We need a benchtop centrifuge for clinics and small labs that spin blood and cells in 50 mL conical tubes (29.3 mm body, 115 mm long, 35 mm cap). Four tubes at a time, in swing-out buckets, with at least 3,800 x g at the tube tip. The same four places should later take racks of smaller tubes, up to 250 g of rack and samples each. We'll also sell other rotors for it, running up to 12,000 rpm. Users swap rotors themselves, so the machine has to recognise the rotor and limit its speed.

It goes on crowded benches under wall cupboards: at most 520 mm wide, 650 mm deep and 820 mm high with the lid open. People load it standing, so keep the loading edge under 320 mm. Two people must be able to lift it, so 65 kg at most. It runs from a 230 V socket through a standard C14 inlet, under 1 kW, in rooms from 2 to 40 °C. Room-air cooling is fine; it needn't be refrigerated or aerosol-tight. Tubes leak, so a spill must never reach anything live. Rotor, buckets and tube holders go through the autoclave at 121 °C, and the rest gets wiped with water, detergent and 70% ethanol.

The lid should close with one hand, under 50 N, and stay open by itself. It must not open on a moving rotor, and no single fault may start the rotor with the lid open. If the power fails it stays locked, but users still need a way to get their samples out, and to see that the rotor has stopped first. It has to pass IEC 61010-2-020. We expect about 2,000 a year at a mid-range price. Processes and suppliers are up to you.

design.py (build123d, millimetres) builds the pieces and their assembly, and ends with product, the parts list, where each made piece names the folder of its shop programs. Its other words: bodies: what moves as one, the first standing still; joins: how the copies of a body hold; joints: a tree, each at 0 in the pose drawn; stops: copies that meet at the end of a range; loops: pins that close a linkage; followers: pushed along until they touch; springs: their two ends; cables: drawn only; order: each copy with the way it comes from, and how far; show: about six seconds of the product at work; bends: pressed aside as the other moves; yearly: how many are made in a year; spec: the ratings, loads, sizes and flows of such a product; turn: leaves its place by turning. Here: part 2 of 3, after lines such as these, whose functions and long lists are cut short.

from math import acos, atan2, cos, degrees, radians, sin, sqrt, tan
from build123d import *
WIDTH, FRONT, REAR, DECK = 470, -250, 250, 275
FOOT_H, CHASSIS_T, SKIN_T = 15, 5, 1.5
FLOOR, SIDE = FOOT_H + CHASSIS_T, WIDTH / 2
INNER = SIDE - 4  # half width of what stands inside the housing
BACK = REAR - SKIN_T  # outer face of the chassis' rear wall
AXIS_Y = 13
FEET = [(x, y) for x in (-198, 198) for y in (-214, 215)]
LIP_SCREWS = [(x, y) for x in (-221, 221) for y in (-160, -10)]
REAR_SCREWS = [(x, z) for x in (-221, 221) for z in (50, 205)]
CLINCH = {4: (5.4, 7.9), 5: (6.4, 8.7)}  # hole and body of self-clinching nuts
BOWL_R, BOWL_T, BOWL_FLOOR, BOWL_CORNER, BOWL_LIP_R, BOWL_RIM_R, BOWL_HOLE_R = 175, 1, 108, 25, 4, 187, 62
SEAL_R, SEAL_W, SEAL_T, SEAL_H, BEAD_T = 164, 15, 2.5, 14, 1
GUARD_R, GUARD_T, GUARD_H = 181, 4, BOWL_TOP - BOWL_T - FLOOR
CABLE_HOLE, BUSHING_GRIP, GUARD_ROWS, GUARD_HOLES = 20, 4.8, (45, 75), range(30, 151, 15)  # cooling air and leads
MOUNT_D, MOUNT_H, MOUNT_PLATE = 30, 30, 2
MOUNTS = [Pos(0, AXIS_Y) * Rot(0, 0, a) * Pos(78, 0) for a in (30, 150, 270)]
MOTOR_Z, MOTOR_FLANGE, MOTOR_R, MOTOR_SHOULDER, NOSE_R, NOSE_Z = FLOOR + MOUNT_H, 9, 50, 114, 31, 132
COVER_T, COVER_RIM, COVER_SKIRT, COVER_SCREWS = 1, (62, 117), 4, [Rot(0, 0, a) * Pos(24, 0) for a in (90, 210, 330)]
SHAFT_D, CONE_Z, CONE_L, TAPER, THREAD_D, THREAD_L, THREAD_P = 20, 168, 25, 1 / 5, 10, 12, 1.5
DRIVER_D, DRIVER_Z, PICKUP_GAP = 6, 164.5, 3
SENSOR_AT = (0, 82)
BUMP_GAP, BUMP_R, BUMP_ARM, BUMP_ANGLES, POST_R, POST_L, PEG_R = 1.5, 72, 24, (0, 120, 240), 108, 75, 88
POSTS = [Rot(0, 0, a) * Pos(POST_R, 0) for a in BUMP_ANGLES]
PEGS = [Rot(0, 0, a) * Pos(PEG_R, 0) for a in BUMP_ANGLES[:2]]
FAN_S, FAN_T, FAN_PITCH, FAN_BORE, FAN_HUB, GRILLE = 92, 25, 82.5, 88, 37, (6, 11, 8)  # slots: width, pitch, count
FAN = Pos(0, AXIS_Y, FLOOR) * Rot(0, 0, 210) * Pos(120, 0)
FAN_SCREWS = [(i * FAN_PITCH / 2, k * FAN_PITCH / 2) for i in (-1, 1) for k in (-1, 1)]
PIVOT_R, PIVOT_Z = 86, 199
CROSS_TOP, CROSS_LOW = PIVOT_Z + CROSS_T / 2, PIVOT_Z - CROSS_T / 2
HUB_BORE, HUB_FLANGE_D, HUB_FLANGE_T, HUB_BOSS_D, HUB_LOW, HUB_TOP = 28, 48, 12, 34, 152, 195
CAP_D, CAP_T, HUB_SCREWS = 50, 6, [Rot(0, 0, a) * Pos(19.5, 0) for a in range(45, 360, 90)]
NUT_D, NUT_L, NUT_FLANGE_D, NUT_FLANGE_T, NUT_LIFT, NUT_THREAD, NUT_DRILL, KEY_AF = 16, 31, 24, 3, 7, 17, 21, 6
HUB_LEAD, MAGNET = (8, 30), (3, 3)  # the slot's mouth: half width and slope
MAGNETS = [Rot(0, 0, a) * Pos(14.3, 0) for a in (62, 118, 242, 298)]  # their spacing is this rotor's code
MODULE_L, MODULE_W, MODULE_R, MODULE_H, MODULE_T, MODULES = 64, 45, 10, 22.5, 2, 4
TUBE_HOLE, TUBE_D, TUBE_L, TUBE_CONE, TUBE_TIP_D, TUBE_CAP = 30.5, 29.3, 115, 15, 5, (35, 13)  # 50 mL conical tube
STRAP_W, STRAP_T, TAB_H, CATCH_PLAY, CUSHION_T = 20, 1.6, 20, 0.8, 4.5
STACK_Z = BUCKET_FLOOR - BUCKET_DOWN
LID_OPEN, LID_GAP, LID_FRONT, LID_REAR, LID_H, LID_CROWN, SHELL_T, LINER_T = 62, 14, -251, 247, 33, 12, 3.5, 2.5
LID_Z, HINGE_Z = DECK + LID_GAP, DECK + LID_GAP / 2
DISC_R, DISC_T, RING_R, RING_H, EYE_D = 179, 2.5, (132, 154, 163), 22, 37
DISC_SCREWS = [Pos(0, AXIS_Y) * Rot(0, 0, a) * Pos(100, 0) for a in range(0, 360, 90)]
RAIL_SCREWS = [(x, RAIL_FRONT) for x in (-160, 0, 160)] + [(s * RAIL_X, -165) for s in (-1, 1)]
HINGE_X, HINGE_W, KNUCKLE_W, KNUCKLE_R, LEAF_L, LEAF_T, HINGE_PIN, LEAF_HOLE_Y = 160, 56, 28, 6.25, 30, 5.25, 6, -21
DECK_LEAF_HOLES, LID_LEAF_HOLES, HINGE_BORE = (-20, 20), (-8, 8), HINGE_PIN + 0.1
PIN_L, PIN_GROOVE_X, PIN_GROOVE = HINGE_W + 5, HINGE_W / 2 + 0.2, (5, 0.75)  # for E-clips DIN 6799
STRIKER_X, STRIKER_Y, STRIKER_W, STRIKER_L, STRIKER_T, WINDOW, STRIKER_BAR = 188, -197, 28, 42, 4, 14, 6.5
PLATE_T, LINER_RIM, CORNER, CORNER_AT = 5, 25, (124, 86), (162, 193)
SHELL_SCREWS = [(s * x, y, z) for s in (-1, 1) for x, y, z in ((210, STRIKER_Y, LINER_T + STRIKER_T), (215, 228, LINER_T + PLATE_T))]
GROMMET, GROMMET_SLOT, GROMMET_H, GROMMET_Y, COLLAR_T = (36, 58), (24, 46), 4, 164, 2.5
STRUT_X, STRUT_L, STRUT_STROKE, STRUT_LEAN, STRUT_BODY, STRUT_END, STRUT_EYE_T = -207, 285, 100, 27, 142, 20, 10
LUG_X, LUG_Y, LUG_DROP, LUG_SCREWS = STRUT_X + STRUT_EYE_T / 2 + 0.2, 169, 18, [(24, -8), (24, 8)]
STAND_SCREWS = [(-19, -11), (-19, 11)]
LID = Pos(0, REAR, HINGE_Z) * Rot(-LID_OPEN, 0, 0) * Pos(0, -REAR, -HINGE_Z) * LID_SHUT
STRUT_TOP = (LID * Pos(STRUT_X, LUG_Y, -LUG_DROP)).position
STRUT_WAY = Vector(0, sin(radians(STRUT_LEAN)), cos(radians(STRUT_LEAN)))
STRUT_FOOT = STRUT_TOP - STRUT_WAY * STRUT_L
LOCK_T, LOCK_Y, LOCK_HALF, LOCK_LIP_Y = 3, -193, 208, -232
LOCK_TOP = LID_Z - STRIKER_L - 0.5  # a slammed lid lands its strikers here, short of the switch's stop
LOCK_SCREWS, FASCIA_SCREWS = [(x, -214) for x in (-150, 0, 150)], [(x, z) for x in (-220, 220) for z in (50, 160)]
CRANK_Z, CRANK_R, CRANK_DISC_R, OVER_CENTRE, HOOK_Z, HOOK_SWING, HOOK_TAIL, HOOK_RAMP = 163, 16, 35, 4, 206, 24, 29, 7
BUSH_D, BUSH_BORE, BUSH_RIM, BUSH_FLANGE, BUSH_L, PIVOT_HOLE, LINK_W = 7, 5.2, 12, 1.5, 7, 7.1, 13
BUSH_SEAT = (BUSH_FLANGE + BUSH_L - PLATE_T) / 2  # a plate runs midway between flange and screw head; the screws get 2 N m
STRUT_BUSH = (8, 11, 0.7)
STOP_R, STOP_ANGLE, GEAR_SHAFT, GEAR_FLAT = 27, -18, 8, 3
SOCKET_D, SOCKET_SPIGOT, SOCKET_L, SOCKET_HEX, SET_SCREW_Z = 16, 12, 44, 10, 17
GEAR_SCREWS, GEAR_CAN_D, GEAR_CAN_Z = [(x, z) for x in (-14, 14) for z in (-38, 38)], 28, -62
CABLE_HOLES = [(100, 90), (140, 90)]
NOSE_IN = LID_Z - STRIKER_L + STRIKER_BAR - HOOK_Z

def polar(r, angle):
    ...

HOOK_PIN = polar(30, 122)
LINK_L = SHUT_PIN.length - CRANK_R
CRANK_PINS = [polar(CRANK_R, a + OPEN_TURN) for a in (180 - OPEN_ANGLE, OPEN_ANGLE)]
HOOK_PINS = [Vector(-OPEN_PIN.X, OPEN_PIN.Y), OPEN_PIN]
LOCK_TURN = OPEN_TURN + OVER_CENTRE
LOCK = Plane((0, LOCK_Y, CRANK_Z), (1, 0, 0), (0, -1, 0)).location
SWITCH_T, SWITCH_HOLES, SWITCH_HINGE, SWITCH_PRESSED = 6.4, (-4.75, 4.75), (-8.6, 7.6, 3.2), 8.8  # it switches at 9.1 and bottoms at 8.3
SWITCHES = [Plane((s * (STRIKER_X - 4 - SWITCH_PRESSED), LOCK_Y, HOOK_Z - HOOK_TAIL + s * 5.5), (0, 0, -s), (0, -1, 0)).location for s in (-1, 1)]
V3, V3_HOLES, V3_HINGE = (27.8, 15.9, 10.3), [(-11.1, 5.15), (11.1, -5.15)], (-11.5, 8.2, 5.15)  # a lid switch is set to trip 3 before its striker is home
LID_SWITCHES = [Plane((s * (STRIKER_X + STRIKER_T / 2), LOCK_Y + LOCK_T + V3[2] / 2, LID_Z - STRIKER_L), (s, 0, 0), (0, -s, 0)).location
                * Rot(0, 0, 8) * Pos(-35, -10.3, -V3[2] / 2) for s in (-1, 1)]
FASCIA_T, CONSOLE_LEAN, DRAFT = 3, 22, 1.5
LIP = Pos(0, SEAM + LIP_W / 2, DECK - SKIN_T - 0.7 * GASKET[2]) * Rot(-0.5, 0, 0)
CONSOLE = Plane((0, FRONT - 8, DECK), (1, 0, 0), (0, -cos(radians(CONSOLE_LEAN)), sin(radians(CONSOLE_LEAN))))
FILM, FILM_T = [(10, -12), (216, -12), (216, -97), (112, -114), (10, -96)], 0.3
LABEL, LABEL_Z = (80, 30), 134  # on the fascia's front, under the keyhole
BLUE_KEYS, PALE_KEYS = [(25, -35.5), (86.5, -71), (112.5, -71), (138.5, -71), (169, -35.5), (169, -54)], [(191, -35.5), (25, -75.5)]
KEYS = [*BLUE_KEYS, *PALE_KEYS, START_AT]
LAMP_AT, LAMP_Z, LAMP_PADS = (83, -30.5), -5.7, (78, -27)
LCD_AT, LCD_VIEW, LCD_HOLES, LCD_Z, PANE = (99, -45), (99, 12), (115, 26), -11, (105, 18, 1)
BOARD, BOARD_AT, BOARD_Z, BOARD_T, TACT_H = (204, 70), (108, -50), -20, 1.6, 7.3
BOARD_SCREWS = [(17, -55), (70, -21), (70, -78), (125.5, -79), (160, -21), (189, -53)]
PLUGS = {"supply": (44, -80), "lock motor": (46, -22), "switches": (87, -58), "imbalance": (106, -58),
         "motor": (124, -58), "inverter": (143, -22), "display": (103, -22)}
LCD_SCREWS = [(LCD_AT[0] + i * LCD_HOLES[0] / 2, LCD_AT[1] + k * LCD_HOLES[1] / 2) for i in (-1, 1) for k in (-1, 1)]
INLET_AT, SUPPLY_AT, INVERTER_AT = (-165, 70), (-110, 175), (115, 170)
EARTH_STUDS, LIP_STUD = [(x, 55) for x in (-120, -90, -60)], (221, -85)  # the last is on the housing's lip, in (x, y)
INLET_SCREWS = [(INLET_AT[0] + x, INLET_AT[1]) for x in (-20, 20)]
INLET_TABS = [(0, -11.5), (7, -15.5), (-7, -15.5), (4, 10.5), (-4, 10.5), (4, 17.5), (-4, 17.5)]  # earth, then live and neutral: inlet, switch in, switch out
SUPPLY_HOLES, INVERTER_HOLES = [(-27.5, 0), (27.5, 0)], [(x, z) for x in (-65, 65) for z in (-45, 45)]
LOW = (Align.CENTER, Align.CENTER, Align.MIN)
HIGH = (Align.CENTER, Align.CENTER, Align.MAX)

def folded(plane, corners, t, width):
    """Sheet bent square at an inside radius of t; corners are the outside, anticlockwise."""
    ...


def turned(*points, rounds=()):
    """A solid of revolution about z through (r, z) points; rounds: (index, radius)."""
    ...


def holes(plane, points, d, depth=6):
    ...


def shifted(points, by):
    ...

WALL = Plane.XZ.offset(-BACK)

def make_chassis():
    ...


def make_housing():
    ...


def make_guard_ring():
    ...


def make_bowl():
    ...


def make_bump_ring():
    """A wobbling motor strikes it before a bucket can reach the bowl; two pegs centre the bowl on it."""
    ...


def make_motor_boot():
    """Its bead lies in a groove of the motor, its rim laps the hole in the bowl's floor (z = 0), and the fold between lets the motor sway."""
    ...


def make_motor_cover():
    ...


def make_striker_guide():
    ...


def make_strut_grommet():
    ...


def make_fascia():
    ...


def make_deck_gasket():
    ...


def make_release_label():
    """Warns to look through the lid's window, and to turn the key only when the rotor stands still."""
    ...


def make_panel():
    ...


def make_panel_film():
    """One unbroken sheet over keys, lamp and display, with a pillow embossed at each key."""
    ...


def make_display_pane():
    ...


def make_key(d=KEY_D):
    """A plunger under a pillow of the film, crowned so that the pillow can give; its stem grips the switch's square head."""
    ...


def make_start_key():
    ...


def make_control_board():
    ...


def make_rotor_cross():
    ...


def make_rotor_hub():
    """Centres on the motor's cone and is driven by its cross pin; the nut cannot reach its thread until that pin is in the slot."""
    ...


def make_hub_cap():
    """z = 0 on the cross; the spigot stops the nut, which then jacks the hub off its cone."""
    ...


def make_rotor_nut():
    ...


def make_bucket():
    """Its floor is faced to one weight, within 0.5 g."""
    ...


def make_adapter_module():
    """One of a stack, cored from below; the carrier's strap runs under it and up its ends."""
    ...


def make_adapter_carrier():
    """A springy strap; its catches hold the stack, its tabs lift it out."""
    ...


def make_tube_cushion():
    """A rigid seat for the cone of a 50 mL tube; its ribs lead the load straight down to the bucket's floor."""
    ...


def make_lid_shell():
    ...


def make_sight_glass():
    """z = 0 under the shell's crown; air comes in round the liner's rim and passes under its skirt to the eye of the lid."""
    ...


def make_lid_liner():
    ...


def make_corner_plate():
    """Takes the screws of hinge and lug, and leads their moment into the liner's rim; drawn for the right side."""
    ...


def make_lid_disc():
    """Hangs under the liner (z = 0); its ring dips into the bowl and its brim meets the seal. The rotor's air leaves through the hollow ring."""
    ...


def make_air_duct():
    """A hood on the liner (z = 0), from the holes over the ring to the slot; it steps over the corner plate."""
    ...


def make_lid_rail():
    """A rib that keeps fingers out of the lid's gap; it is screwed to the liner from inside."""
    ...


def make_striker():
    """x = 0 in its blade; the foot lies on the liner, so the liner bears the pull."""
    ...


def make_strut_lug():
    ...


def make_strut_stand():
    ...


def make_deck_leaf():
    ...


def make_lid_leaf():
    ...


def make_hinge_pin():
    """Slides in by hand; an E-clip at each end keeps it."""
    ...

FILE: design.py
# Lid lock


def make_lock_plate():
    t, web = LOCK_T, Plane(LOCK)
    low = FLOOR + 22
    with BuildPart() as plate:
        add(folded(Plane.XY.offset((low + LOCK_TOP) / 2), [(LOCK_HALF, LOCK_LIP_Y + 4 * t), (LOCK_HALF, LOCK_Y + t), (-LOCK_HALF, LOCK_Y + t), (-LOCK_HALF, LOCK_LIP_Y + 4 * t)], t, LOCK_TOP - low))
        add(folded(Plane.YZ, [(LOCK_Y - 30, FLOOR), (LOCK_Y + t, FLOOR), (LOCK_Y + t, low + t)], t, 2 * LOCK_HALF - 70))
        lip = folded(Plane.XY.offset((low + LOCK_TOP) / 2), [(LOCK_HALF - t, LOCK_LIP_Y + 5 * t), (LOCK_HALF - t, LOCK_LIP_Y), (INNER, LOCK_LIP_Y)], t, LOCK_TOP - low)
        add([lip, lip.mirror(Plane.YZ)])
        holes(Plane.XY.offset(FLOOR), LOCK_SCREWS, CLINCH[5][0])
        holes(Plane.XZ.offset(-LOCK_LIP_Y), FASCIA_SCREWS, 4.8)
        holes(web, [(0, 0)], GEAR_SHAFT + 5)
        holes(web, [(0, GEAR_CAN_Z)], GEAR_CAN_D + 2)
        holes(web, GEAR_SCREWS, 3.4)
        holes(web, [polar(STOP_R, STOP_ANGLE), *[(s * STRIKER_X, HOOK_Z - CRANK_Z) for s in (-1, 1)]], CLINCH[5][0])
        holes(Plane.XZ.offset(-LOCK_Y), CABLE_HOLES, CABLE_HOLE)
        holes(Plane.XY, [p * Pos(*V3_HOLES[1]) for p in LID_SWITCHES], 3, 15)
        with BuildSketch(*map(Plane, LID_SWITCHES)), Locations(V3_HOLES[0]):  # the lid's switches swing about their tapped holes, 2 either way at the striker
            SlotOverall(8, 3.4, rotation=65)
        extrude(amount=15, both=True, mode=Mode.SUBTRACT)
        with BuildSketch(*map(Plane, SWITCHES)), Locations(*[(x, 0) for x in SWITCH_HOLES]):  # the hooks' switches are set, 1.2 either way
            SlotOverall(4.4, 2.4, rotation=90)
        extrude(amount=-t, mode=Mode.SUBTRACT)
    return plate.part


def make_hook():
    """Pivot at the origin, locked: the nose's inner edge is an arc about it, led in by a ramp."""
    nose, back, tip, heel = NOSE_IN + 0.05, NOSE_IN + WINDOW - 2, 73, 108
    with BuildPart() as hook:
        with BuildSketch() as outline:
            with BuildLine():
                ThreePointArc(polar(back, tip), polar(back, 100), polar(back, heel))
                Polyline(polar(back, heel), (-24, 22), (-9, -5), (-4, -14), (-4, -HOOK_TAIL))
                ThreePointArc((-4, -HOOK_TAIL), (0, -HOOK_TAIL - 4), (4, -HOOK_TAIL))
                Polyline((4, -HOOK_TAIL), (10, 3), (-8, 24), polar(nose, 100))
                ThreePointArc(polar(nose, 100), polar(nose, 94), polar(nose, 88))
                Polyline(polar(nose, 88), polar(nose + HOOK_RAMP, tip), polar(back, tip))
            make_face()
            for p, radius in ((polar(back, heel), 8), ((-24, 22), 10), ((-4, -14), 10), ((10, 3), 8), ((-8, 24), 10), (polar(nose, 100), 3), (polar(nose + HOOK_RAMP, tip), 2), (polar(back, tip), 2)):
                fillet(outline.vertices().sort_by_distance(p)[0], radius)
        extrude(amount=PLATE_T / 2, both=True)
        holes(Plane.XY, [(0, 0)], PIVOT_HOLE)
        holes(Plane.XY, [HOOK_PIN], 5)
    return hook.part


def make_crank():
    """Drawn withdrawn; the ends of its curved slot meet the stop."""
    slack = degrees(0.3 / STOP_R)
    with BuildPart() as crank:
        with BuildSketch():
            Circle(CRANK_DISC_R)
            with BuildLine(mode=Mode.PRIVATE):
                arc = CenterArc((0, 0), STOP_R, STOP_ANGLE + slack, LOCK_TURN - 2 * slack)
            SlotArc(arc, BUSH_D + 0.6, mode=Mode.SUBTRACT)
            Circle(SOCKET_SPIGOT / 2, mode=Mode.SUBTRACT)
        extrude(amount=PLATE_T)
        holes(Plane.XY, CRANK_PINS, 5)
    return crank.part


def make_link():
    with BuildPart() as link:
        with BuildSketch(), Locations((LINK_L / 2, 0)):
            SlotCenterToCenter(LINK_L, LINK_W)
        extrude(amount=PLATE_T)
        holes(Plane.XY, [(0, 0), (LINK_L, 0)], PIVOT_HOLE)
    return link.part


def make_bush(d=BUSH_D, length=BUSH_L, flange=BUSH_FLANGE):
    r, rim = BUSH_BORE / 2, BUSH_RIM / 2
    return turned((r, 0), (rim, 0), (rim, flange), (d / 2, flange), (d / 2, length - 0.3), (d / 2 - 0.3, length), (r, length))


def make_strut_bush():
    return make_bush(*STRUT_BUSH)


def make_release_socket():
    """The crank's hub: the motor drives it by a set screw on the shaft's flat, the release key by its hexagon."""
    r, spigot, seat = GEAR_SHAFT / 2 + 0.05, SOCKET_SPIGOT / 2 - 0.05, SOCKET_L - SOCKET_HEX
    with BuildPart() as socket:
        add(turned((r, 0), (spigot - 0.3, 0), (spigot, 0.3), (spigot, PLATE_T), (SOCKET_D / 2, PLATE_T), (SOCKET_D / 2, SOCKET_L), (KEY_AF / 2, SOCKET_L), (KEY_AF / 2, seat), (r, seat - 0.4)))
        with BuildSketch(Plane.XY.offset(SOCKET_L)):
            RegularPolygon(KEY_AF / 2 + 0.03, 6, major_radius=False)  # takes the rotor key
        extrude(amount=-SOCKET_HEX - 1, mode=Mode.SUBTRACT)
        holes(Plane.XZ.offset(-SOCKET_D / 2), [(0, SET_SCREW_Z)], 4, SOCKET_D / 2)
    return socket.part


# Bought parts


def make_screw(d, length, head_d, head_h, socket=0, sunk=False):
    """Head on z = 0, shank down; a hexagon socket, or else a cross recess."""
    r, top = d / 2, 0 if sunk else head_h
    head = [(r, -head_h), (head_d / 2, 0)] if sunk else [(r, 0), (head_d / 2, 0), (head_d / 2, head_h)]
    with BuildPart() as screw:
        add(turned((0, -length), (0.8 * r, -length), (r, 0.2 * r - length), *head, (0, top), rounds=[] if sunk else [(5, 0.7 * head_h if head_h < d else 0.6)]))
        with BuildSketch(Plane.XY.offset(top)):
            if socket:
                RegularPolygon(socket / 2, 6, major_radius=False)
            else:
                Rectangle(d, d / 4)
                Rectangle(d / 4, d)
        extrude(amount=-0.55 * head_h, mode=Mode.SUBTRACT)
    return screw.part


def make_pin(d, length):
    c = d / 20
    return turned((0, 0), (d / 2 - c, 0), (d / 2, c), (d / 2, length - c), (d / 2 - c, length), (0, length))


def make_clinch_nut(d):
    shank, body = (size / 2 for size in CLINCH[d])
    return turned((d / 2, -0.9), (shank, -0.9), (shank, 0), (body, 0), (body, 2), (d / 2, 2))


def make_nut(d, across, height):
    with BuildPart() as nut:
        with BuildSketch():
            RegularPolygon(across / 2, 6, major_radius=False)
            Circle(d / 2, mode=Mode.SUBTRACT)
        extrude(amount=height)
    return nut.part


def make_set_screw():
    return turned((0, 0), (0, -5), (1.5, -5), (2, -4.5), (2, 0))


def make_weld_stud():
    return turned((0, 0), (2.75, 0), (2.75, 0.8), (2, 0.8), (2, 9.5), (1.5, 10), (0, 10))


def make_supply_washer():
    return turned((1.6, 0), (4.5, 0), (4.5, 1), (1.6, 1))


def make_ring_terminal():
    with BuildPart() as terminal:
        with BuildSketch():
            Circle(4.25)
            Rectangle(7.7, 3.4, align=(Align.MIN, Align.CENTER))
            Circle(2.15, mode=Mode.SUBTRACT)
        extrude(amount=0.8)
        with BuildSketch(Plane.YZ.offset(7)), Locations((0, 2)):
            Circle(2)
            Circle(1.2, mode=Mode.SUBTRACT)
        extrude(amount=4.8)
    return terminal.part


def make_terminal_sleeve():
    with BuildPart() as sleeve:
        with BuildSketch(Plane.YZ.offset(7.8)), Locations((0, 2)):
            Circle(2.45)
            Circle(2.03, mode=Mode.SUBTRACT)
        extrude(amount=10.5)
    return sleeve.part


def make_washer():
    with BuildPart() as washer:
        add(turned((2.15, 0), (4, 0), (4, 0.8), (2.15, 0.8)))
        with PolarLocations(4, 11):
            Box(1.6, 0.4, 2, mode=Mode.SUBTRACT)
    return washer.part


def make_snap_bush(d, grip, bore=0):
    """A plug or, with a bore, a cable bushing: head on z = 0, four barbed legs below."""
    r = d / 2
    with BuildPart() as bush:
        add(turned((bore / 2, 1.5), (r + 1.75, 1.2), (r + 1.75, 0), (r - 0.05, 0), (r - 0.05, -grip), (r + 0.3, -grip - 0.6), (r - 0.55, -grip - 6), (r - 1.1, -grip - 6), (r - 1.1, 0), (bore / 2, 0)))
        with Locations((0, 0, -0.8)), PolarLocations(r, 4):
            Box(6, 1.5, grip + 6, align=HIGH, mode=Mode.SUBTRACT)
    return bush.part


def make_rim_seal():
    """A closed bulb on the deck (z = 0), which the lid flattens by a sixth; its channel grips the deck's edge and presses the bowl down."""
    low, arch = -SKIN_T - SEAL_T - 0.8, SEAL_H - SEAL_W / 2
    with BuildPart() as seal:
        with BuildSketch(Plane.XZ):
            for inset, mode in ((0, Mode.ADD), (BEAD_T, Mode.SUBTRACT)):
                with Locations((SEAL_R + SEAL_W / 2, inset)):
                    Rectangle(SEAL_W - 2 * inset, arch - inset, align=(Align.CENTER, Align.MIN), mode=mode)
                with BuildLine(mode=Mode.PRIVATE) as crown:
                    arc = CenterArc((SEAL_R + SEAL_W / 2, arch), SEAL_W / 2 - inset, 0, 180)
                    Line(arc @ 0, arc @ 1)
                make_face(crown.edges(), mode=mode)
            with Locations((SEAL_R, low)):
                Rectangle(SEAL_T, -low, align=Align.MIN)
                Rectangle(BOWL_RIM_R - 1 - SEAL_R, -low - SKIN_T, align=Align.MIN)
        revolve()
    return seal.part


def make_post():
    with BuildPart() as post:
        with BuildSketch():
            RegularPolygon(5, 6, major_radius=False)
        extrude(amount=POST_L)
        holes(Plane.XY, [(0, 0, 0), (0, 0, POST_L)], 6, 12)
    return post.part


def make_fan_frame():
    """It blows toward z = 0."""
    with BuildPart() as frame:
        with BuildSketch(Plane.XY, Plane.XY.offset(FAN_T - 4)):
            RectangleRounded(FAN_S, FAN_S, 4)
        extrude(amount=4)
        Cylinder(FAN_S / 2 - 0.2, FAN_T, align=LOW)
        Cylinder(FAN_BORE / 2, FAN_T, align=LOW, mode=Mode.SUBTRACT)
        Cylinder(FAN_HUB / 2, 3, align=LOW)
        with PolarLocations(0, 2, angular_range=180):
            Box(FAN_BORE + 1, 4, 3, align=LOW)
        holes(Plane.XY, FAN_SCREWS, 4.3, FAN_T)
        Cylinder(1.5, FAN_T - 5, align=LOW)
    return frame.part


def make_fan_rotor():
    with BuildPart() as rotor:
        with PolarLocations(FAN_HUB / 2 - 4, 7), Locations(Location((0, 0, 14), (40, 0, 0))):
            Box(26, 24, 1.2, align=(Align.MIN, Align.CENTER, Align.CENTER))
        add(turned((1.55, 3.1), (FAN_HUB / 2, 3.1), (FAN_HUB / 2, FAN_T - 0.5), (0, FAN_T - 0.5), (0, FAN_T - 4.9), (1.55, FAN_T - 4.9)))
    return rotor.part


def make_clip():
    with BuildPart() as clip:
        add(turned((2.5, 0), (5.5, 0), (5.5, 0.7), (2.5, 0.7)))
        with Locations((4, 0)):
            Box(8, 4.1, 2, mode=Mode.SUBTRACT)
    return clip.part


def make_lamp():
    with BuildPart() as lamp:
        add(turned((0, 0), (1.9, 0), (1.9, 1), (1.5, 1), (1.5, 5.15), (0, 5.15), rounds=[(4, 1.4)]))
        with GridLocations(2.5, 0, 2, 1):
            Box(0.5, 0.5, 4, align=HIGH)
    return lamp.part


def make_foot():
    return turned((2.65, 0), (15, 0), (12.5, -FOOT_H), (5.5, -FOOT_H), (5.5, -4.2), (6.3, -4.2), (6.3, -3.2), (2.65, -3.2), rounds=[(2, 1.5)])


def make_foot_washer():
    return turned((2.65, -4.2), (6.3, -4.2), (6.3, -3.2), (2.65, -3.2))


def make_mount_plate():
    r = MOUNT_D / 2 - 0.3
    return turned((4, 0), (r, 0), (r, MOUNT_PLATE), (6.2, MOUNT_PLATE), (6.2, 9), (0, 9), (0, 8), (4, 8))


def make_mount_rubber():
    low = [(0, 9), (6.2, 9), (6.2, MOUNT_PLATE), (MOUNT_D / 2, MOUNT_PLATE)]
    return turned(*low, *[(r, MOUNT_H - z) for r, z in low[::-1]])


def make_motor():
    """Its collar stands through the cover, keeps spills off the shaft and holds the pickup for the rotor's code."""
    r, top, collar = SHAFT_D / 2 + 0.05, MOTOR_Z + MOTOR_FLANGE, HUB_BOSS_D / 2 - 0.3
    with BuildPart() as motor:
        add(turned((0, FLOOR + 10), (MOTOR_R, FLOOR + 10), (MOTOR_R, MOTOR_Z), (94, MOTOR_Z), (94, top), (MOTOR_R, top), (MOTOR_R, BOWL_FLOOR),
                   (MOTOR_R - 1.2, BOWL_FLOOR), (MOTOR_R - 1.2, BOWL_FLOOR + 2), (MOTOR_R, BOWL_FLOOR + 2), (MOTOR_R, MOTOR_SHOULDER), (NOSE_R, MOTOR_SHOULDER + 10),
                   (NOSE_R, NOSE_Z), (collar, NOSE_Z), (collar, HUB_LOW - PICKUP_GAP), (r, HUB_LOW - PICKUP_GAP), (r, FLOOR + 20), (0, FLOOR + 20)))
        with Locations((0, MOTOR_R + 4, top + 18)):
            Box(36, 20, 24)  # terminal box
        holes(Plane.XY.shift_origin((0, -AXIS_Y, 0)).offset(MOTOR_Z), MOUNTS, 9, MOTOR_FLANGE)
        holes(Plane.XY.offset(NOSE_Z), COVER_SCREWS, 4, 10)
        holes(Plane.XY.offset(MOTOR_Z), [(SENSOR_AT[0] + 14, SENSOR_AT[1])], 4, MOTOR_FLANGE)
    return motor.part


def make_motor_shaft():
    r, end = SHAFT_D / 2, CONE_Z + CONE_L
    with BuildPart() as shaft:
        add(turned((0, FLOOR + 20), (r, FLOOR + 20), (r, CONE_Z), (r - CONE_L * TAPER / 2, end), (THREAD_D / 2, end), (THREAD_D / 2, end + THREAD_L - 1), (THREAD_D / 2 - 1, end + THREAD_L), (0, end + THREAD_L)))
        with Locations(Pos(0, 0, DRIVER_Z) * Rot(0, 90, 0)):
            Cylinder(DRIVER_D / 2, HUB_BOSS_D - 2)
    return shaft.part


def make_imbalance_sensor():
    with BuildPart() as sensor:
        Box(16, 14, 10, align=LOW)
        with Locations((14, 0)):
            Box(12, 12, 2, align=LOW)
        holes(Plane.XY, [(14, 0)], 4.3)
    return sensor.part


def make_strut_eye(x, way):
    with BuildPart() as eye:
        with BuildSketch(), Locations((x, 0)):
            Circle(8)
            with Locations((way * STRUT_END / 2, 0)):
                Rectangle(STRUT_END, 12)
            Circle(4.05, mode=Mode.SUBTRACT)
        extrude(amount=STRUT_EYE_T / 2, both=True)
    return eye.part


def make_strut_tube():
    a, b = STRUT_END, STRUT_END + STRUT_BODY
    with BuildPart() as tube:
        add(turned((0, a), (9, a), (9, b), (4.1, b), (4.1, b - 12), (7.5, b - 12), (7.5, a + 6), (0, a + 6), rounds=[(1, 3.6), (2, 1.8)]), rotation=(0, 90, 0))
        add(make_strut_eye(0, 1))
    return tube.part


def make_strut_rod():
    a, b = STRUT_END + STRUT_BODY - 12, STRUT_L - STRUT_END
    with BuildPart() as rod:
        add(turned((0, a - 20), (7.4, a - 20), (7.4, a), (4, a), (4, b), (0, b)), rotation=(0, 90, 0))
        add(make_strut_eye(STRUT_L, -1))
    return rod.part


def make_gear_motor():
    """Flat spur gearbox behind the lock plate (z = 0); its motor comes forward through the plate."""
    with BuildPart() as gearbox:
        with BuildSketch(), Locations((0, -18)):
            RectangleRounded(40, 126, 5)
        extrude(amount=-15)
        with Locations((0, GEAR_CAN_Z)):
            Cylinder(GEAR_CAN_D / 2, 38, align=LOW)
        holes(Plane.XY, GEAR_SCREWS, 3, 8)
        holes(Plane.XY, [(0, 0)], GEAR_SHAFT + 0.1, 12)
    return gearbox.part


def make_gear_shaft():
    with BuildPart() as shaft:
        with Locations((0, 0, -12)):
            Cylinder(GEAR_SHAFT / 2, 38, align=LOW)
        with Locations((0, GEAR_FLAT + 2, 5)):
            Box(GEAR_SHAFT, 4, 30, align=LOW, mode=Mode.SUBTRACT)
    return shaft.part


def make_switch_case():
    with BuildPart() as case:
        with Locations((0, 2.2)):
            Box(19.8, 10.2, SWITCH_T, align=LOW)
        chamfer(case.edges().filter_by(Axis.Z), 0.4)
        with Locations((-2.5, 5.9, SWITCH_T / 2)):
            Box(2.9, 2.8, 2.1, mode=Mode.SUBTRACT)
        with Locations(SWITCH_HINGE):
            Cylinder(0.65, 3.8, mode=Mode.SUBTRACT)
        holes(Plane.XY, [(x, 0) for x in SWITCH_HOLES], 2.35, SWITCH_T)
    return case.part


def make_switch_lever():
    with BuildPart() as lever:
        with Locations(Location(SWITCH_HINGE, (0, 0, 12.5))):
            Cylinder(0.6, 3.6)
            Box(16, 0.3, 3.6, align=(Align.MIN, Align.CENTER, Align.CENTER))
        with Locations(Pos(-2.5, 6.3, SWITCH_T / 2) * Rot(-90, 0, 0)):
            Cylinder(1, 2.55, align=LOW)
    return lever.part


def make_switch_tags():
    with BuildPart() as tags, Locations(*[(x, -6.1, SWITCH_T / 2) for x in (-8, 0.8, 8)]):
        Box(0.5, 6.4, 3.2)
        with Locations(Pos(0, -1) * Rot(0, 90, 0)):
            Cylinder(0.8, 2, mode=Mode.SUBTRACT)
    return tags.part


def make_lid_switch():
    with BuildPart() as case:
        Box(*V3, align=LOW)
        fillet(case.edges().filter_by(Axis.Z), 1)
        with Locations(V3_HINGE), Locations((0, 0, -3.95), (0, 0, 3.95)):
            Box(3, 2, 2.4)
        with Locations(V3_HINGE):
            Cylinder(0.8, V3[2] - 2, mode=Mode.SUBTRACT)
        with Locations(Pos(6.3, V3[1] / 2, V3[2] / 2) * Rot(90, 0, 0)):
            Cylinder(2, 12, mode=Mode.SUBTRACT)
        with Locations((-9, -11.45, V3[2] / 2)):
            Box(0.5, 9, 4.8)
        with Locations((17.4, 1.5, V3[2] / 2)), GridLocations(0, 6, 1, 2):
            Box(9, 0.5, 4.8)
        holes(Plane.XY, V3_HOLES, 3.1, V3[2])
    return case.part


def make_lid_switch_lever():
    with BuildPart() as lever:
        with Locations(Location(V3_HINGE, (0, 0, 6.9))):
            Cylinder(0.7, V3[2] - 2.2)
            with Locations((25, 0.65)):
                Box(50, 0.5, 4.4)
        with Locations(Pos(6.3, 10.85, V3[2] / 2) * Rot(90, 0, 0)):
            Cylinder(1.5, 4, align=LOW)
    return lever.part


def make_tact_body():
    with BuildPart() as body:
        Box(12, 12, 3.5, align=LOW)
        with Locations((0, 0, -1.1)), GridLocations(12.3, 5, 2, 2):
            Box(0.4, 0.9, 4.8)
        with Locations((0, 0, 0.9)), GridLocations(0, 5, 1, 2):
            Box(12.7, 0.9, 0.4, align=LOW)
        holes(Plane.XY.offset(3.5), [(0, 0)], 7, 1.3)
    return body.part


def make_tact_button():
    with BuildPart() as button, Locations((0, 0, 2.7)):
        Cylinder(3.4, 1.6, align=LOW)
        Box(3.8, 3.8, TACT_H - 2.7, align=LOW)
    return button.part


def make_display():
    with BuildPart() as display:
        Box(122, 33, 1.6, align=HIGH)
        Box(108, 22, 7.6, align=LOW)
        holes(Plane.XY, shifted(LCD_SCREWS, (-LCD_AT[0], -LCD_AT[1])), 3.5)
    return display.part


def make_inlet():
    with BuildPart() as inlet:
        with BuildSketch():
            RectangleRounded(31, 51.5, 2)
            SlotOverall(50, 10)
            make_hull()
        extrude(amount=3)
        with BuildSketch():
            RectangleRounded(27.1, 47.1, 2.3)
        extrude(amount=-24)
        with BuildSketch(Plane.XY.offset(3)), Locations((0, -13.5)):  # IEC 60320 C14
            Polygon((-12.3, -8.3), (12.3, -8.3), (12.3, 3.3), (7.3, 8.3), (-7.3, 8.3), (-12.3, 3.3), align=None)
        extrude(amount=-16.5, mode=Mode.SUBTRACT)
        with Locations((-7, -15.5, -14), (7, -15.5, -14), (0, -11.5, -14)):
            Box(2, 4, 15.5, align=LOW)
        with Locations(*[(*p, -24) for p in INLET_TABS]):
            Box(0.8, 4.8, 16)
        with Locations((0, 14, 3)):
            Box(19.2, 13, 18, mode=Mode.SUBTRACT)
        with Locations((-20, 0, 3), (20, 0, 3)):
            CounterSinkHole(1.7, 3.35, counter_sink_angle=90)
    return inlet.part


def make_rocker():
    with BuildPart() as rocker:
        with BuildSketch(Plane.XZ):
            Polygon((-8.8, 3.2), (-8.2, -3), (8.2, -3), (8.8, 3.2), (0, 1.8), align=None)
        extrude(amount=6.3, both=True)
    return rocker.part


def make_unit(size, fixings, thread, depth):
    """A cased unit on its base (z = 0), with a step for its terminals at +x."""
    with BuildPart() as unit:
        Box(*size, align=LOW)
        with Locations((size[0] / 2, 0, size[2])):
            Box(28, size[1] - 4, size[2], mode=Mode.SUBTRACT)
        holes(Plane.XY, fixings, thread, depth)
    return unit.part


def make_tube():
    r, cap, neck = TUBE_D / 2, TUBE_CAP[0] / 2, TUBE_L - TUBE_CAP[1]
    return turned((0, 0), (TUBE_TIP_D / 2, 0), (r, TUBE_CONE), (r, neck), (cap, neck), (cap, TUBE_L), (0, TUBE_L), (0, TUBE_L - 1.5), (r - 1, TUBE_L - 1.5), (r - 1, TUBE_CONE + 0.5), (0, 1), rounds=[(5, 1.2)])


# Places
CENTRE = Pos(0, AXIS_Y)
ROTOR = CENTRE * Pos(0, 0, PIVOT_Z)
BAYS = [ROTOR * Rot(0, 0, a) * Pos(0, -PIVOT_R) for a in range(0, 360, 90)]
STACKS = [bay * Pos(0, 0, STACK_Z) for bay in BAYS]
HINGES = [Pos(s * HINGE_X, REAR, HINGE_Z) for s in (-1, 1)]
STRUT = Plane(STRUT_TOP, -STRUT_WAY, (1, 0, 0)).location
DOWN, WEST = Rot(180, 0, 0), Rot(0, -90, 0)
OUTSIDE, INSIDE = Plane((0, BACK, 0), (1, 0, 0), (0, 1, 0)).location, WALL.offset(CHASSIS_T).location
INLET = Plane((INLET_AT[0], BACK, INLET_AT[1]), (-1, 0, 0), (0, 1, 0)).location
WALL_STUDS = [INSIDE * Pos(*p) * Rot(0, 0, 90) for p in EARTH_STUDS]
HOUSING_STUD, BOWL_STUD = Pos(*LIP_STUD, FLOOR + SKIN_T) * Rot(0, 0, 90), CENTRE * Rot(0, 0, 75) * Pos(0, 115, BOWL_FLOOR - BOWL_T) * DOWN
EARTHS = [p * Pos(0, 0, 0.8) for p in (*WALL_STUDS, HOUSING_STUD, BOWL_STUD * Pos(0, 0, 0.8))]
SUPPLY, INVERTER = INSIDE * Pos(*SUPPLY_AT) * Rot(0, 0, 180), INSIDE * Pos(*INVERTER_AT)  # their terminals face clear of the guard ring
GUARD_PORTS = [CENTRE * Rot(0, 0, a) * Pos(GUARD_R + GUARD_T, 0, GUARD_ROWS[0]) * Rot(0, 90, 0) for a in (30, 90, 150)]
PLATE_PORTS = [Pos(x, LOCK_Y + LOCK_T, z) * Rot(-90, 0, 0) for x, z in CABLE_HOLES]
STRUT_ENDS = [Pos(LUG_X, p.Y, p.Z) * WEST for p in (STRUT_TOP, STRUT_FOOT)]
LINKS = [LOCK * Pos(*a) * Pos(0, 0, 2 * BUSH_SEAT + PLATE_T) * Rot(0, 0, degrees(atan2((b - a).Y, (b - a).X))) for a, b in zip(CRANK_PINS, HOOK_PINS)]
PIVOTS = [LOCK * Pos(s * STRIKER_X, HOOK_Z - CRANK_Z) for s in (-1, 1)] + [LOCK * Pos(*polar(STOP_R, STOP_ANGLE))]
PIVOTS += [LOCK * Pos(*p) * Pos(0, 0, BUSH_SEAT + PLATE_T) for p in CRANK_PINS + HOOK_PINS]
CRANK = LOCK * Pos(0, 0, BUSH_SEAT)
CLINCHED = [Pos(*p, FLOOR + SKIN_T) for p in LIP_SCREWS] + [Pos(*p, FLOOR + LOCK_T) for p in LOCK_SCREWS] + [p * Pos(0, 0, -LOCK_T) * DOWN for p in PIVOTS[:3]]
KEY_PLACES = [CONSOLE.location * Pos(*p) for p in KEYS]
SENSOR = CENTRE * Pos(*SENSOR_AT, MOTOR_Z + MOTOR_FLANGE)
V3_SCREWS = [[Pos(p.X, LOCK_Y + LOCK_T + V3[2], p.Z) * Rot(-90, 0, 0) for p in ((switch * Pos(*hole)).position for switch in LID_SWITCHES)] for hole in V3_HOLES]


def behind(points, by=0):
    """Places on the rear wall's outside, for points in (x, z)."""
    return [OUTSIDE * Pos(x, -z, by) for x, z in points]


if __name__ == "__main__":
    button, pan, tapping, small = make_screw(5, 10, 9.5, 2.75, 3), make_screw(4, 8, 8, 3.1), make_screw(4.2, 16, 8, 3.5), make_screw(2.9, 9.5, 5.5, 2.4)
    foot, washer, clinch, plate, rubber = make_foot(), make_foot_washer(), make_clinch_nut(5), make_mount_plate(), make_mount_rubber()
    mount_screw, motor_screw, middle_button, long_button = make_screw(8, 12, 14, 4.4, 5), make_screw(8, 16, 13, 8, 6), make_screw(5, 12, 9.5, 2.75, 3), make_screw(5, 16, 9.5, 2.75, 3)
    small_pan, long_pan, switch_screw, switch_nut = make_screw(3, 8, 5.6, 2.4), make_screw(4, 10, 8, 3.1), make_screw(2, 12, 4, 1.6), make_nut(2, 4, 1.6)
    stud, toothed, terminal, sleeve, earth_nut = make_pin(4, 12), make_washer(), make_ring_terminal(), make_terminal_sleeve(), make_nut(4, 7, 3.2)
    supply_washer, corner, disc_nut, lid_switch_screw = make_supply_washer(), make_corner_plate(), make_clinch_nut(4), make_screw(3, 14, 5.6, 2.4)
    hub_screw, inlet_screw = make_screw(3, 45, 6.3, 1.65, sunk=True), make_screw(3, 8, 6.7, 1.86, 2, sunk=True)
    guide, hook, link, bush, strut_bush, case, lever = make_striker_guide(), make_hook(), make_link(), make_bush(), make_strut_bush(), make_switch_case(), make_switch_lever()

    key, tact, tact_button, striker, deck_leaf, lid_leaf = make_key(), make_tact_body(), make_tact_button(), make_striker(), make_deck_leaf(), make_lid_leaf()
    hinge_pin, clip, bucket, module, magnet, weld_stud = make_hinge_pin(), make_clip(), make_bucket(), make_adapter_module(), make_pin(*MAGNET), make_weld_stud()
    post, post_screw, fan_screw, v3, v3_lever = make_post(), make_screw(6, 12, 10.5, 3.3, 4), make_screw(4.8, 13, 9.1, 4), make_lid_switch(), make_lid_switch_lever()
    v3_screw, v3_nut = make_screw(3, 16, 5.6, 2.4), make_nut(3, 5.5, 2.4)
    carrier, cushion, tube, tags, bushing = make_adapter_carrier(), make_tube_cushion(), make_tube(), make_switch_tags(), make_snap_bush(CABLE_HOLE, BUSHING_GRIP, 16)
    assembly = Compound(children=[
        Location() * make_chassis(),  # Chassis-1
        CENTRE * Pos(0, 0, FLOOR) * make_guard_ring(),  # Guard ring-1
        *[Pos(*p, FOOT_H) * foot for p in FEET],  # Foot
        *[Pos(*p, FOOT_H) * washer for p in FEET],  # Foot washer
        *[Pos(*p, FOOT_H - 4.2) * DOWN * button for p in FEET],  # Foot screw
        *[Pos(0, 0, FLOOR) * p * plate for p in MOUNTS],  # Mount lower plate
        *[Pos(0, 0, FLOOR) * p * rubber for p in MOUNTS],  # Mount rubber
        *[Pos(0, 0, MOTOR_Z) * p * DOWN * plate for p in MOUNTS],  # Mount upper plate
        *[Pos(0, 0, FOOT_H) * p * DOWN * mount_screw for p in MOUNTS],  # Mount screw, thread lock
        *[Pos(0, 0, MOTOR_Z + MOTOR_FLANGE) * p * motor_screw for p in MOUNTS],  # Motor screw, thread lock
        CENTRE * make_motor(),  # Motor-1
        CENTRE * make_motor_shaft(),  # Motor shaft-1
        SENSOR * make_imbalance_sensor(),  # Imbalance sensor-1
        SENSOR * Pos(14, 0, 2) * pan,  # Sensor screw, thread lock-1
        FAN * make_fan_frame(),  # Fan frame-1
        FAN * make_fan_rotor(),  # Fan rotor-1
        *[FAN * Pos(*p, -CHASSIS_T) * DOWN * fan_screw for p in FAN_SCREWS],  # Fan screw
        *[CENTRE * Pos(0, 0, FLOOR) * p * post for p in POSTS],  # Bump ring post
        CENTRE * Pos(0, 0, FLOOR + POST_L) * make_bump_ring(),  # Bump ring-1
        *[CENTRE * p * end * post_screw for end in (Pos(0, 0, FOOT_H) * DOWN, Pos(0, 0, FLOOR + POST_L + PLATE_T)) for p in POSTS],  # Post screw, thread lock
        INLET * make_inlet(),  # Mains inlet-1
        INLET * Location((0, 14, 2), (0, -9, 0)) * make_rocker(),  # Mains rocker-1
        *[p * inlet_screw for p in behind(INLET_SCREWS, 3)],  # Inlet screw
        *[p * stud for p in [p * Pos(0, 0, -CHASSIS_T) for p in WALL_STUDS] + [HOUSING_STUD * Pos(0, 0, -SKIN_T)]],  # Earth stud
        BOWL_STUD * weld_stud,  # Weld stud-1
        *[CENTRE * Pos(0, 0, BOWL_FLOOR - BOWL_T) * p * DOWN * weld_stud for p in PEGS],  # Bowl peg
        *[p * Pos(0, 0, z) * toothed for p in EARTHS for z in (-0.8, 0.8)],  # Toothed washer
        *[p * terminal for p in EARTHS],  # Earth terminal
        *[p * sleeve for p in EARTHS],  # Earth terminal sleeve
        *[p * Pos(0, 0, 1.6) * earth_nut for p in EARTHS],  # Earth nut
        SUPPLY * make_unit((78, 51, 28), SUPPLY_HOLES, 3, 2.6),  # Power supply-1
        *[p * supply_washer for p in behind(shifted(SUPPLY_HOLES, SUPPLY_AT))],  # Supply washer
        *[p * small_pan for p in behind(shifted(SUPPLY_HOLES, SUPPLY_AT), 1)],  # Supply screw
        INVERTER * make_unit((160, 110, 42), INVERTER_HOLES, 4, 7),  # Inverter-1
        *[p * long_pan for p in behind(shifted(INVERTER_HOLES, INVERTER_AT))],  # Inverter screw
        Location() * make_lock_plate(),  # Lock plate-1
        *[p * bushing for p in GUARD_PORTS + PLATE_PORTS],  # Cable bushing
        *[Pos(*p, FOOT_H) * DOWN * button for p in LOCK_SCREWS],  # Lock plate screw
        LOCK * Pos(0, 0, -LOCK_T) * make_gear_motor(),  # Lock motor-1
        LOCK * Pos(0, 0, -LOCK_T) * make_gear_shaft(),  # Lock motor shaft-1
        *[LOCK * Pos(*p) * small_pan for p in GEAR_SCREWS],  # Lock motor screw
        CRANK * make_crank(),  # Crank-1
        CRANK * make_release_socket(),  # Release socket-1
        CRANK * Pos(0, GEAR_FLAT + 5, SET_SCREW_Z) * Rot(-90, 0, 0) * make_set_screw(),  # Set screw, thread lock-1
        *[p * Pos(0, 0, BUSH_SEAT + PLATE_T / 2) * Rot(0, turn, 0) * Rot(0, 0, HOOK_SWING) * hook for p, turn in zip(PIVOTS, (180, 0))],  # Hook
        *[p * link for p in LINKS],  # Link
        *[p * bush for p in PIVOTS],  # Pivot bush
        *[p * Pos(0, 0, BUSH_L) * middle_button for p in PIVOTS],  # Pivot screw, thread lock
        *[p * case for p in SWITCHES],  # Lock switch
        *[p * lever for p in SWITCHES],  # Lock switch lever
        *[p * tags for p in SWITCHES],  # Lock switch tags
        *[p * Pos(x, 0, SWITCH_T) * switch_screw for p in SWITCHES for x in SWITCH_HOLES],  # Switch screw, thread lock
        *[p * Pos(x, 0, -LOCK_T) * DOWN * switch_nut for p in SWITCHES for x in SWITCH_HOLES],  # Switch nut
        *[p * v3 for p in LID_SWITCHES],  # Lid switch
        *[p * v3_lever for p in LID_SWITCHES],  # Lid switch lever
        *[p * lid_switch_screw for p in V3_SCREWS[1]],  # Lid switch screw
        *[p * v3_screw for p in V3_SCREWS[0]],  # Setting screw, thread lock
        *[p * Pos(0, 0, -V3[2] - LOCK_T) * DOWN * v3_nut for p in V3_SCREWS[0]],  # Setting nut
        Location() * make_fascia(),  # Fascia-1
        LIP * make_deck_gasket(),  # Deck gasket-1
        *[Pos(x, LOCK_LIP_Y + LOCK_T, z) * Rot(-90, 0, 0) * tapping for x, z in FASCIA_SCREWS],  # Fascia screw
        Pos(0, FRONT, CRANK_Z) * Rot(90, 0, 0) * make_snap_bush(12, FASCIA_T),  # Release cap-1
        Pos(0, FRONT, LABEL_Z) * Rot(90, 0, 0) * make_release_label(),  # Release label-1
        CONSOLE.location * make_panel(),  # Panel-1
        CONSOLE.location * Pos(0, 0, -FILM_T) * make_panel_film(),  # Panel film-1
        CONSOLE.location * Pos(*LCD_AT, -FILM_T - PANE[2]) * make_display_pane(),  # Display pane-1
        CONSOLE.location * Pos(*LCD_AT, LCD_Z) * make_display(),  # Display-1
        CONSOLE.location * Pos(*LAMP_AT, LAMP_Z) * make_lamp(),  # Lid lamp-1
        *[CONSOLE.location * Pos(*p, LCD_Z - 1.6) * DOWN * small for p in LCD_SCREWS],  # Display screw
        CONSOLE.location * Pos(0, 0, BOARD_Z - BOARD_T) * make_control_board(),  # Control board-1
        *[CONSOLE.location * Pos(*p, BOARD_Z - BOARD_T) * DOWN * small for p in BOARD_SCREWS],  # Board screw
        *[p * Pos(0, 0, BOARD_Z) * tact for p in KEY_PLACES],  # Key switch
        *[p * Pos(0, 0, BOARD_Z) * tact_button for p in KEY_PLACES],  # Key switch button
        *[p * key for p in KEY_PLACES[:len(BLUE_KEYS)]],  # Key
        KEY_PLACES[-3] * key,  # Open key-1
        KEY_PLACES[-2] * key,  # Pale key-1
        KEY_PLACES[-1] * make_start_key(),  # Start key-1
        CENTRE * Pos(0, 0, BOWL_FLOOR) * make_bowl(),  # Bowl-1
        CENTRE * Pos(0, 0, BOWL_FLOOR) * make_motor_boot(),  # Motor boot-1
        CENTRE * Pos(0, 0, NOSE_Z) * make_motor_cover(),  # Motor cover-1
        *[CENTRE * Pos(0, 0, NOSE_Z + COVER_T) * p * pan for p in COVER_SCREWS],  # Cover screw, thread lock
        Location() * make_housing(),  # Housing-1
        *[p * clinch for p in CLINCHED],  # Clinch nut
        *[p * button for p in [Pos(*p, FOOT_H) * DOWN for p in LIP_SCREWS] + behind(REAR_SCREWS, SKIN_T)],  # Housing screw
        CENTRE * Pos(0, 0, DECK) * make_rim_seal(),  # Rim seal-1
        *[Pos(s * STRIKER_X, STRIKER_Y, DECK) * guide for s in (-1, 1)],  # Striker guide
        Pos(STRUT_X, GROMMET_Y, DECK) * make_strut_grommet(),  # Strut grommet-1
        Pos(LUG_X, STRUT_FOOT.Y, FLOOR) * make_strut_stand(),  # Strut stand-1
        *[Pos(*p, FOOT_H) * DOWN * button for p in shifted(STAND_SCREWS, (LUG_X, STRUT_FOOT.Y))],  # Stand screw
        STRUT * make_strut_tube(),  # Gas spring tube-1
        STRUT * make_strut_rod(),  # Gas spring rod-1
        *[p * Pos(0, 0, STRUT_BUSH[1]) * DOWN * strut_bush for p in STRUT_ENDS],  # Strut bush
        *[p * Pos(0, 0, STRUT_BUSH[1]) * long_button for p in STRUT_ENDS],  # Strut screw, thread lock
        *[p * deck_leaf for p in HINGES],  # Deck leaf
        *[p * Pos(x, LEAF_HOLE_Y, LEAF_T - LID_GAP / 2) * middle_button for p in HINGES for x in DECK_LEAF_HOLES],  # Deck leaf screw
        *[p * WEST * hinge_pin for p in HINGES],  # Hinge pin
        *[p * Rot(0, s * 90, 0) * Pos(0, 0, PIN_GROOVE_X) * Rot(0, 0, -90) * clip for p in HINGES for s in (-1, 1)],  # Hinge clip
        *[p * Rot(-LID_OPEN, 0, 0) * Rot(0, 180, 0) * lid_leaf for p in HINGES],  # Lid leaf
        *[LID * Pos(s * HINGE_X + x, REAR + LEAF_HOLE_Y, -LEAF_T) * DOWN * long_button for s in (-1, 1) for x in LID_LEAF_HOLES],  # Lid leaf screw
        LID * make_lid_liner(),  # Lid liner-1
        *[LID * p * corner for p in (Pos(0, 0, LINER_T + PLATE_T) * Rot(0, 180, 0), Pos(0, 0, LINER_T))],  # Corner plate
        *[LID * p * Pos(0, 0, LINER_T) * disc_nut for p in DISC_SCREWS],  # Disc nut
        LID * make_lid_shell(),  # Lid shell-1
        LID * Pos(0, AXIS_Y, LID_H + LID_CROWN - SHELL_T) * make_sight_glass(),  # Sight glass-1
        *[LID * Pos(x, y) * DOWN * tapping for x, y, _ in SHELL_SCREWS],  # Shell screw
        LID * CENTRE * make_lid_disc(),  # Lid disc-1
        *[LID * p * Pos(0, 0, -DISC_T) * DOWN * pan for p in DISC_SCREWS],  # Disc screw, nylon patch
        LID * make_lid_rail(),  # Lid rail-1
        *[LID * Pos(*p, LINER_T) * small for p in RAIL_SCREWS],  # Rail screw
        LID * Pos(0, 0, LINER_T) * make_air_duct(),  # Air duct-1
        *[LID * Pos(s * STRIKER_X, STRIKER_Y) * Rot(0, 0, 90 - 90 * s) * striker for s in (-1, 1)],  # Striker
        LID * Pos(LUG_X, LUG_Y) * make_strut_lug(),  # Strut lug-1
        *[LID * Pos(*p, -PLATE_T) * DOWN * long_button for p in shifted(LUG_SCREWS, (LUG_X, LUG_Y))],  # Lug screw
        ROTOR * make_rotor_cross(),  # Rotor cross-1
        ROTOR * make_rotor_hub(),  # Rotor hub-1
        *[CENTRE * Pos(0, 0, HUB_LOW + 0.2) * p * magnet for p in MAGNETS],  # Code magnet
        CENTRE * Pos(0, 0, HUB_TOP) * make_rotor_nut(),  # Rotor nut-1
        CENTRE * Pos(0, 0, CROSS_TOP) * make_hub_cap(),  # Hub cap-1
        *[CENTRE * Pos(0, 0, CROSS_TOP + CAP_T - 0.2) * p * hub_screw for p in HUB_SCREWS],  # Hub screw, thread lock
        *[p * bucket for p in BAYS],  # Bucket
        *[p * carrier for p in STACKS],  # Adapter carrier
        *[p * Pos(0, 0, k * MODULE_H) * module for p in STACKS for k in range(MODULES)],  # Adapter module
        *[p * cushion for p in STACKS],  # Tube cushion
        *[p * Pos(0, 0, CUSHION_T) * tube for p in STACKS[1::2]],  # Tube
    ])


def copies(name, *numbers):
    """copies("Pin", 3): Pin-1 to Pin-3; copies("Pin", 2, 4): Pin-2 to Pin-4."""
    return [f"{name}-{n}" for n in range(numbers[0] if numbers[1:] else 1, numbers[-1] + 1)]


def made(material, finish, *names, **more):
    return {name: {"folder": name.lower().replace(" ", "_"), "material": material, "finish": finish, **more} for name in names}


def unit(bought, material, finish, grams, **more):
    return {"bought": bought, "material": material, "finish": finish, "grams": grams, **more}


def thread(d, pitch, x, y, start, end, male=False):
    return {"male": male, "d": d, "pitch": pitch, "from": [x, y, start], "to": [x, y, end]}


def at(place, *point):
    return (place * Pos(*point)).position


def way(place, *direction):
    return at(place, *direction) - place.position


def put(names, source=None, travel=None, **more):
    names = [names] if isinstance(names, str) else names
    return {"put": names, **({"from": source, "travel": travel} if source else {}), **more}


def hinge(name, on, moves, point, axis, span=None, **more):
    return {"name": name, "type": "hinge", "on": on, "moves": moves, "at": point, "axis": axis, **({"range": span} if span else {}), **more}


def slide(*words, **more):
    return hinge(*words, type="slide", **more)


def cable(d, colour, *points):
    points = [Vector(p) for p in points]
    ways = [(b - a).normalized() for a, b in zip(points[:1] + points, points[1:] + points[-1:])]
    return {"d": d, "finish": f"{colour} plastic", "through": [["frame", p, w] for p, w in zip(points, ways)]}


def lead(place, x, y, z, length=12):
    """A terminal, and the straight that leaves it along z."""
    return [at(place, x, y, z), at(place, x, y, z + length)]


def port(place, x=0, y=0):
    return [at(place, x, y, z) for z in (10, -2, -14)]


def earth(n):
    return [at(EARTHS[n - 1], 32, 0, 4), at(EARTHS[n - 1], 11, 0, 2)]


def earthed(*numbers, **way_in):
    """The steps that put washer, terminal, washer and nut on these studs."""
    return [put(piece, **way_in) for n in numbers for piece in (f"Toothed washer-{2 * n - 1}", [f"Earth terminal-{n}", f"Earth terminal sleeve-{n}"], f"Toothed washer-{2 * n}", f"Earth nut-{n}")]


def plug(name):
    x, y = PLUGS[name]
    return [(x, -222, 175), *lead(CONSOLE.location, x, y, BOARD_Z - BOARD_T, -18)[::-1]]


def to_inverter(y, lane):
    """Along the rear wall, under the inverter and up to a terminal."""
    return [(20, 222, 90 + lane), (180, 210, 90 + lane), (205, 200, 115 + lane), *lead(INVERTER, 73, y, 21)[::-1]]


def act(name, joint, start, end, grip, point, by, curve, hold="Housing-1"):
    return {"act": name, "joint": joint, "from": start, "to": end, "grip": grip, "at": point, "hold": hold, "by": by, "curve": curve, "source": "worked"}


def adapter(n):
    return [f"Adapter carrier-{n}", f"Tube cushion-{n}", *copies("Adapter module", MODULES * (n - 1) + 1, MODULES * n)]


X, Y, Z, WHITE, BLUE = Vector(1, 0, 0), Vector(0, 1, 0), Vector(0, 0, 1), "#e4e5e3", "#1d4fa0 plastic"
FACING, UNDER = CONSOLE.z_dir, way(LID, 0, 0, -1)
KEY_NAMES = ["short", "program", "speed", "time", "up", "down", "open", "standby", "start"]
KEY_CAPS = [*copies("Key", len(BLUE_KEYS)), "Open key-1", "Pale key-1", "Start key-1"]
MOTOR, GEAR_MOTOR = "centrifuge induction motor 230 V, 650 W from 5000 to 14000 rpm, three-phase, with tachometer, rotor code pickup and thermal cut-out", "flat spur gear motor 24 V 20 rpm 1.5 N m, shaft 8 mm"
GAS_SPRING, BUFFER = "gas spring with eyes 8/18, stroke 100, length 285, 250 N, damped end", "rubber buffer mount 30 x 30 M8, two tapped holes"
MAINS_INLET, MICROSWITCH = "IEC appliance inlet with switch and fuse, C14, 10 A, screwed", "subminiature microswitch with lever, 20 x 10, 5 A, solder"
TACT, RUBBER_FOOT = "tactile switch 12 x 12 x 7.3, through-hole, square head, 2.6 N", "rubber foot 30 x 15, screw hole M5, 21 kg"
RING, LONG_LEVER = "crimp ring terminal M4, blue, 1.5-2.5 mm2", "lever microswitch V3, long lever 50 mm, 5 A 250 V"
AXIAL_FAN = "axial fan 92 x 92 x 25, 24 V, 87 m3/h"
PIVOT_SCREW, STRUT_SCREW, HUB_SCREW, SET_SCREW, SWITCH_SCREW, SENSOR_SCREW, COVER_SCREW, POST_SCREW, SETTING_SCREW = (
    f"{name} screw, thread lock" for name in ("Pivot", "Strut", "Hub", "Set", "Switch", "Sensor", "Cover", "Post", "Setting"))
DISC_SCREW = "Disc screw, nylon patch"
LID_PARTS = ["Lid liner-1", "Lid shell-1", "Sight glass-1", "Lid disc-1", "Lid rail-1", "Air duct-1", "Strut lug-1", *copies("Lid leaf", 2), *copies("Lid leaf screw", 4), *copies("Rail screw", len(RAIL_SCREWS)),
             *copies("Corner plate", 2), *copies("Disc nut", 4), *copies("Shell screw", 4), *copies(DISC_SCREW, 4), *copies("Striker", 2), *copies("Lug screw", 2), "Strut bush-1", f"{STRUT_SCREW}-1"]

INLET_LEADS = [lead(INLET, *p, -31, -10) for p in INLET_TABS]
SWINGS, NUT_TURN = [f"swing {n}.turn" for n in (1, 2, 3, 4)], 360 * NUT_LIFT / THREAD_P
GAS, DOME = ["Gas spring tube-1"], [[0, 0.5], [0.15, 3.2], [0.25, 2.8], [0.3, 4.8]]
GANGWAY = [(212, 110, 90), (212, -80, 90), (180, -150, 90)]  # between guard ring and housing

product = {
    "name": "Benchtop centrifuge with swing-bucket rotor",
    "yearly": 2000,
    "pieces": {
        **made("mild steel S235", f"{WHITE} paint", "Chassis", "Guard ring"),
        **made("steel DC01", f"{WHITE} paint", "Housing"),
        **made("structural steel S355", f"{WHITE} paint", "Lid liner"),
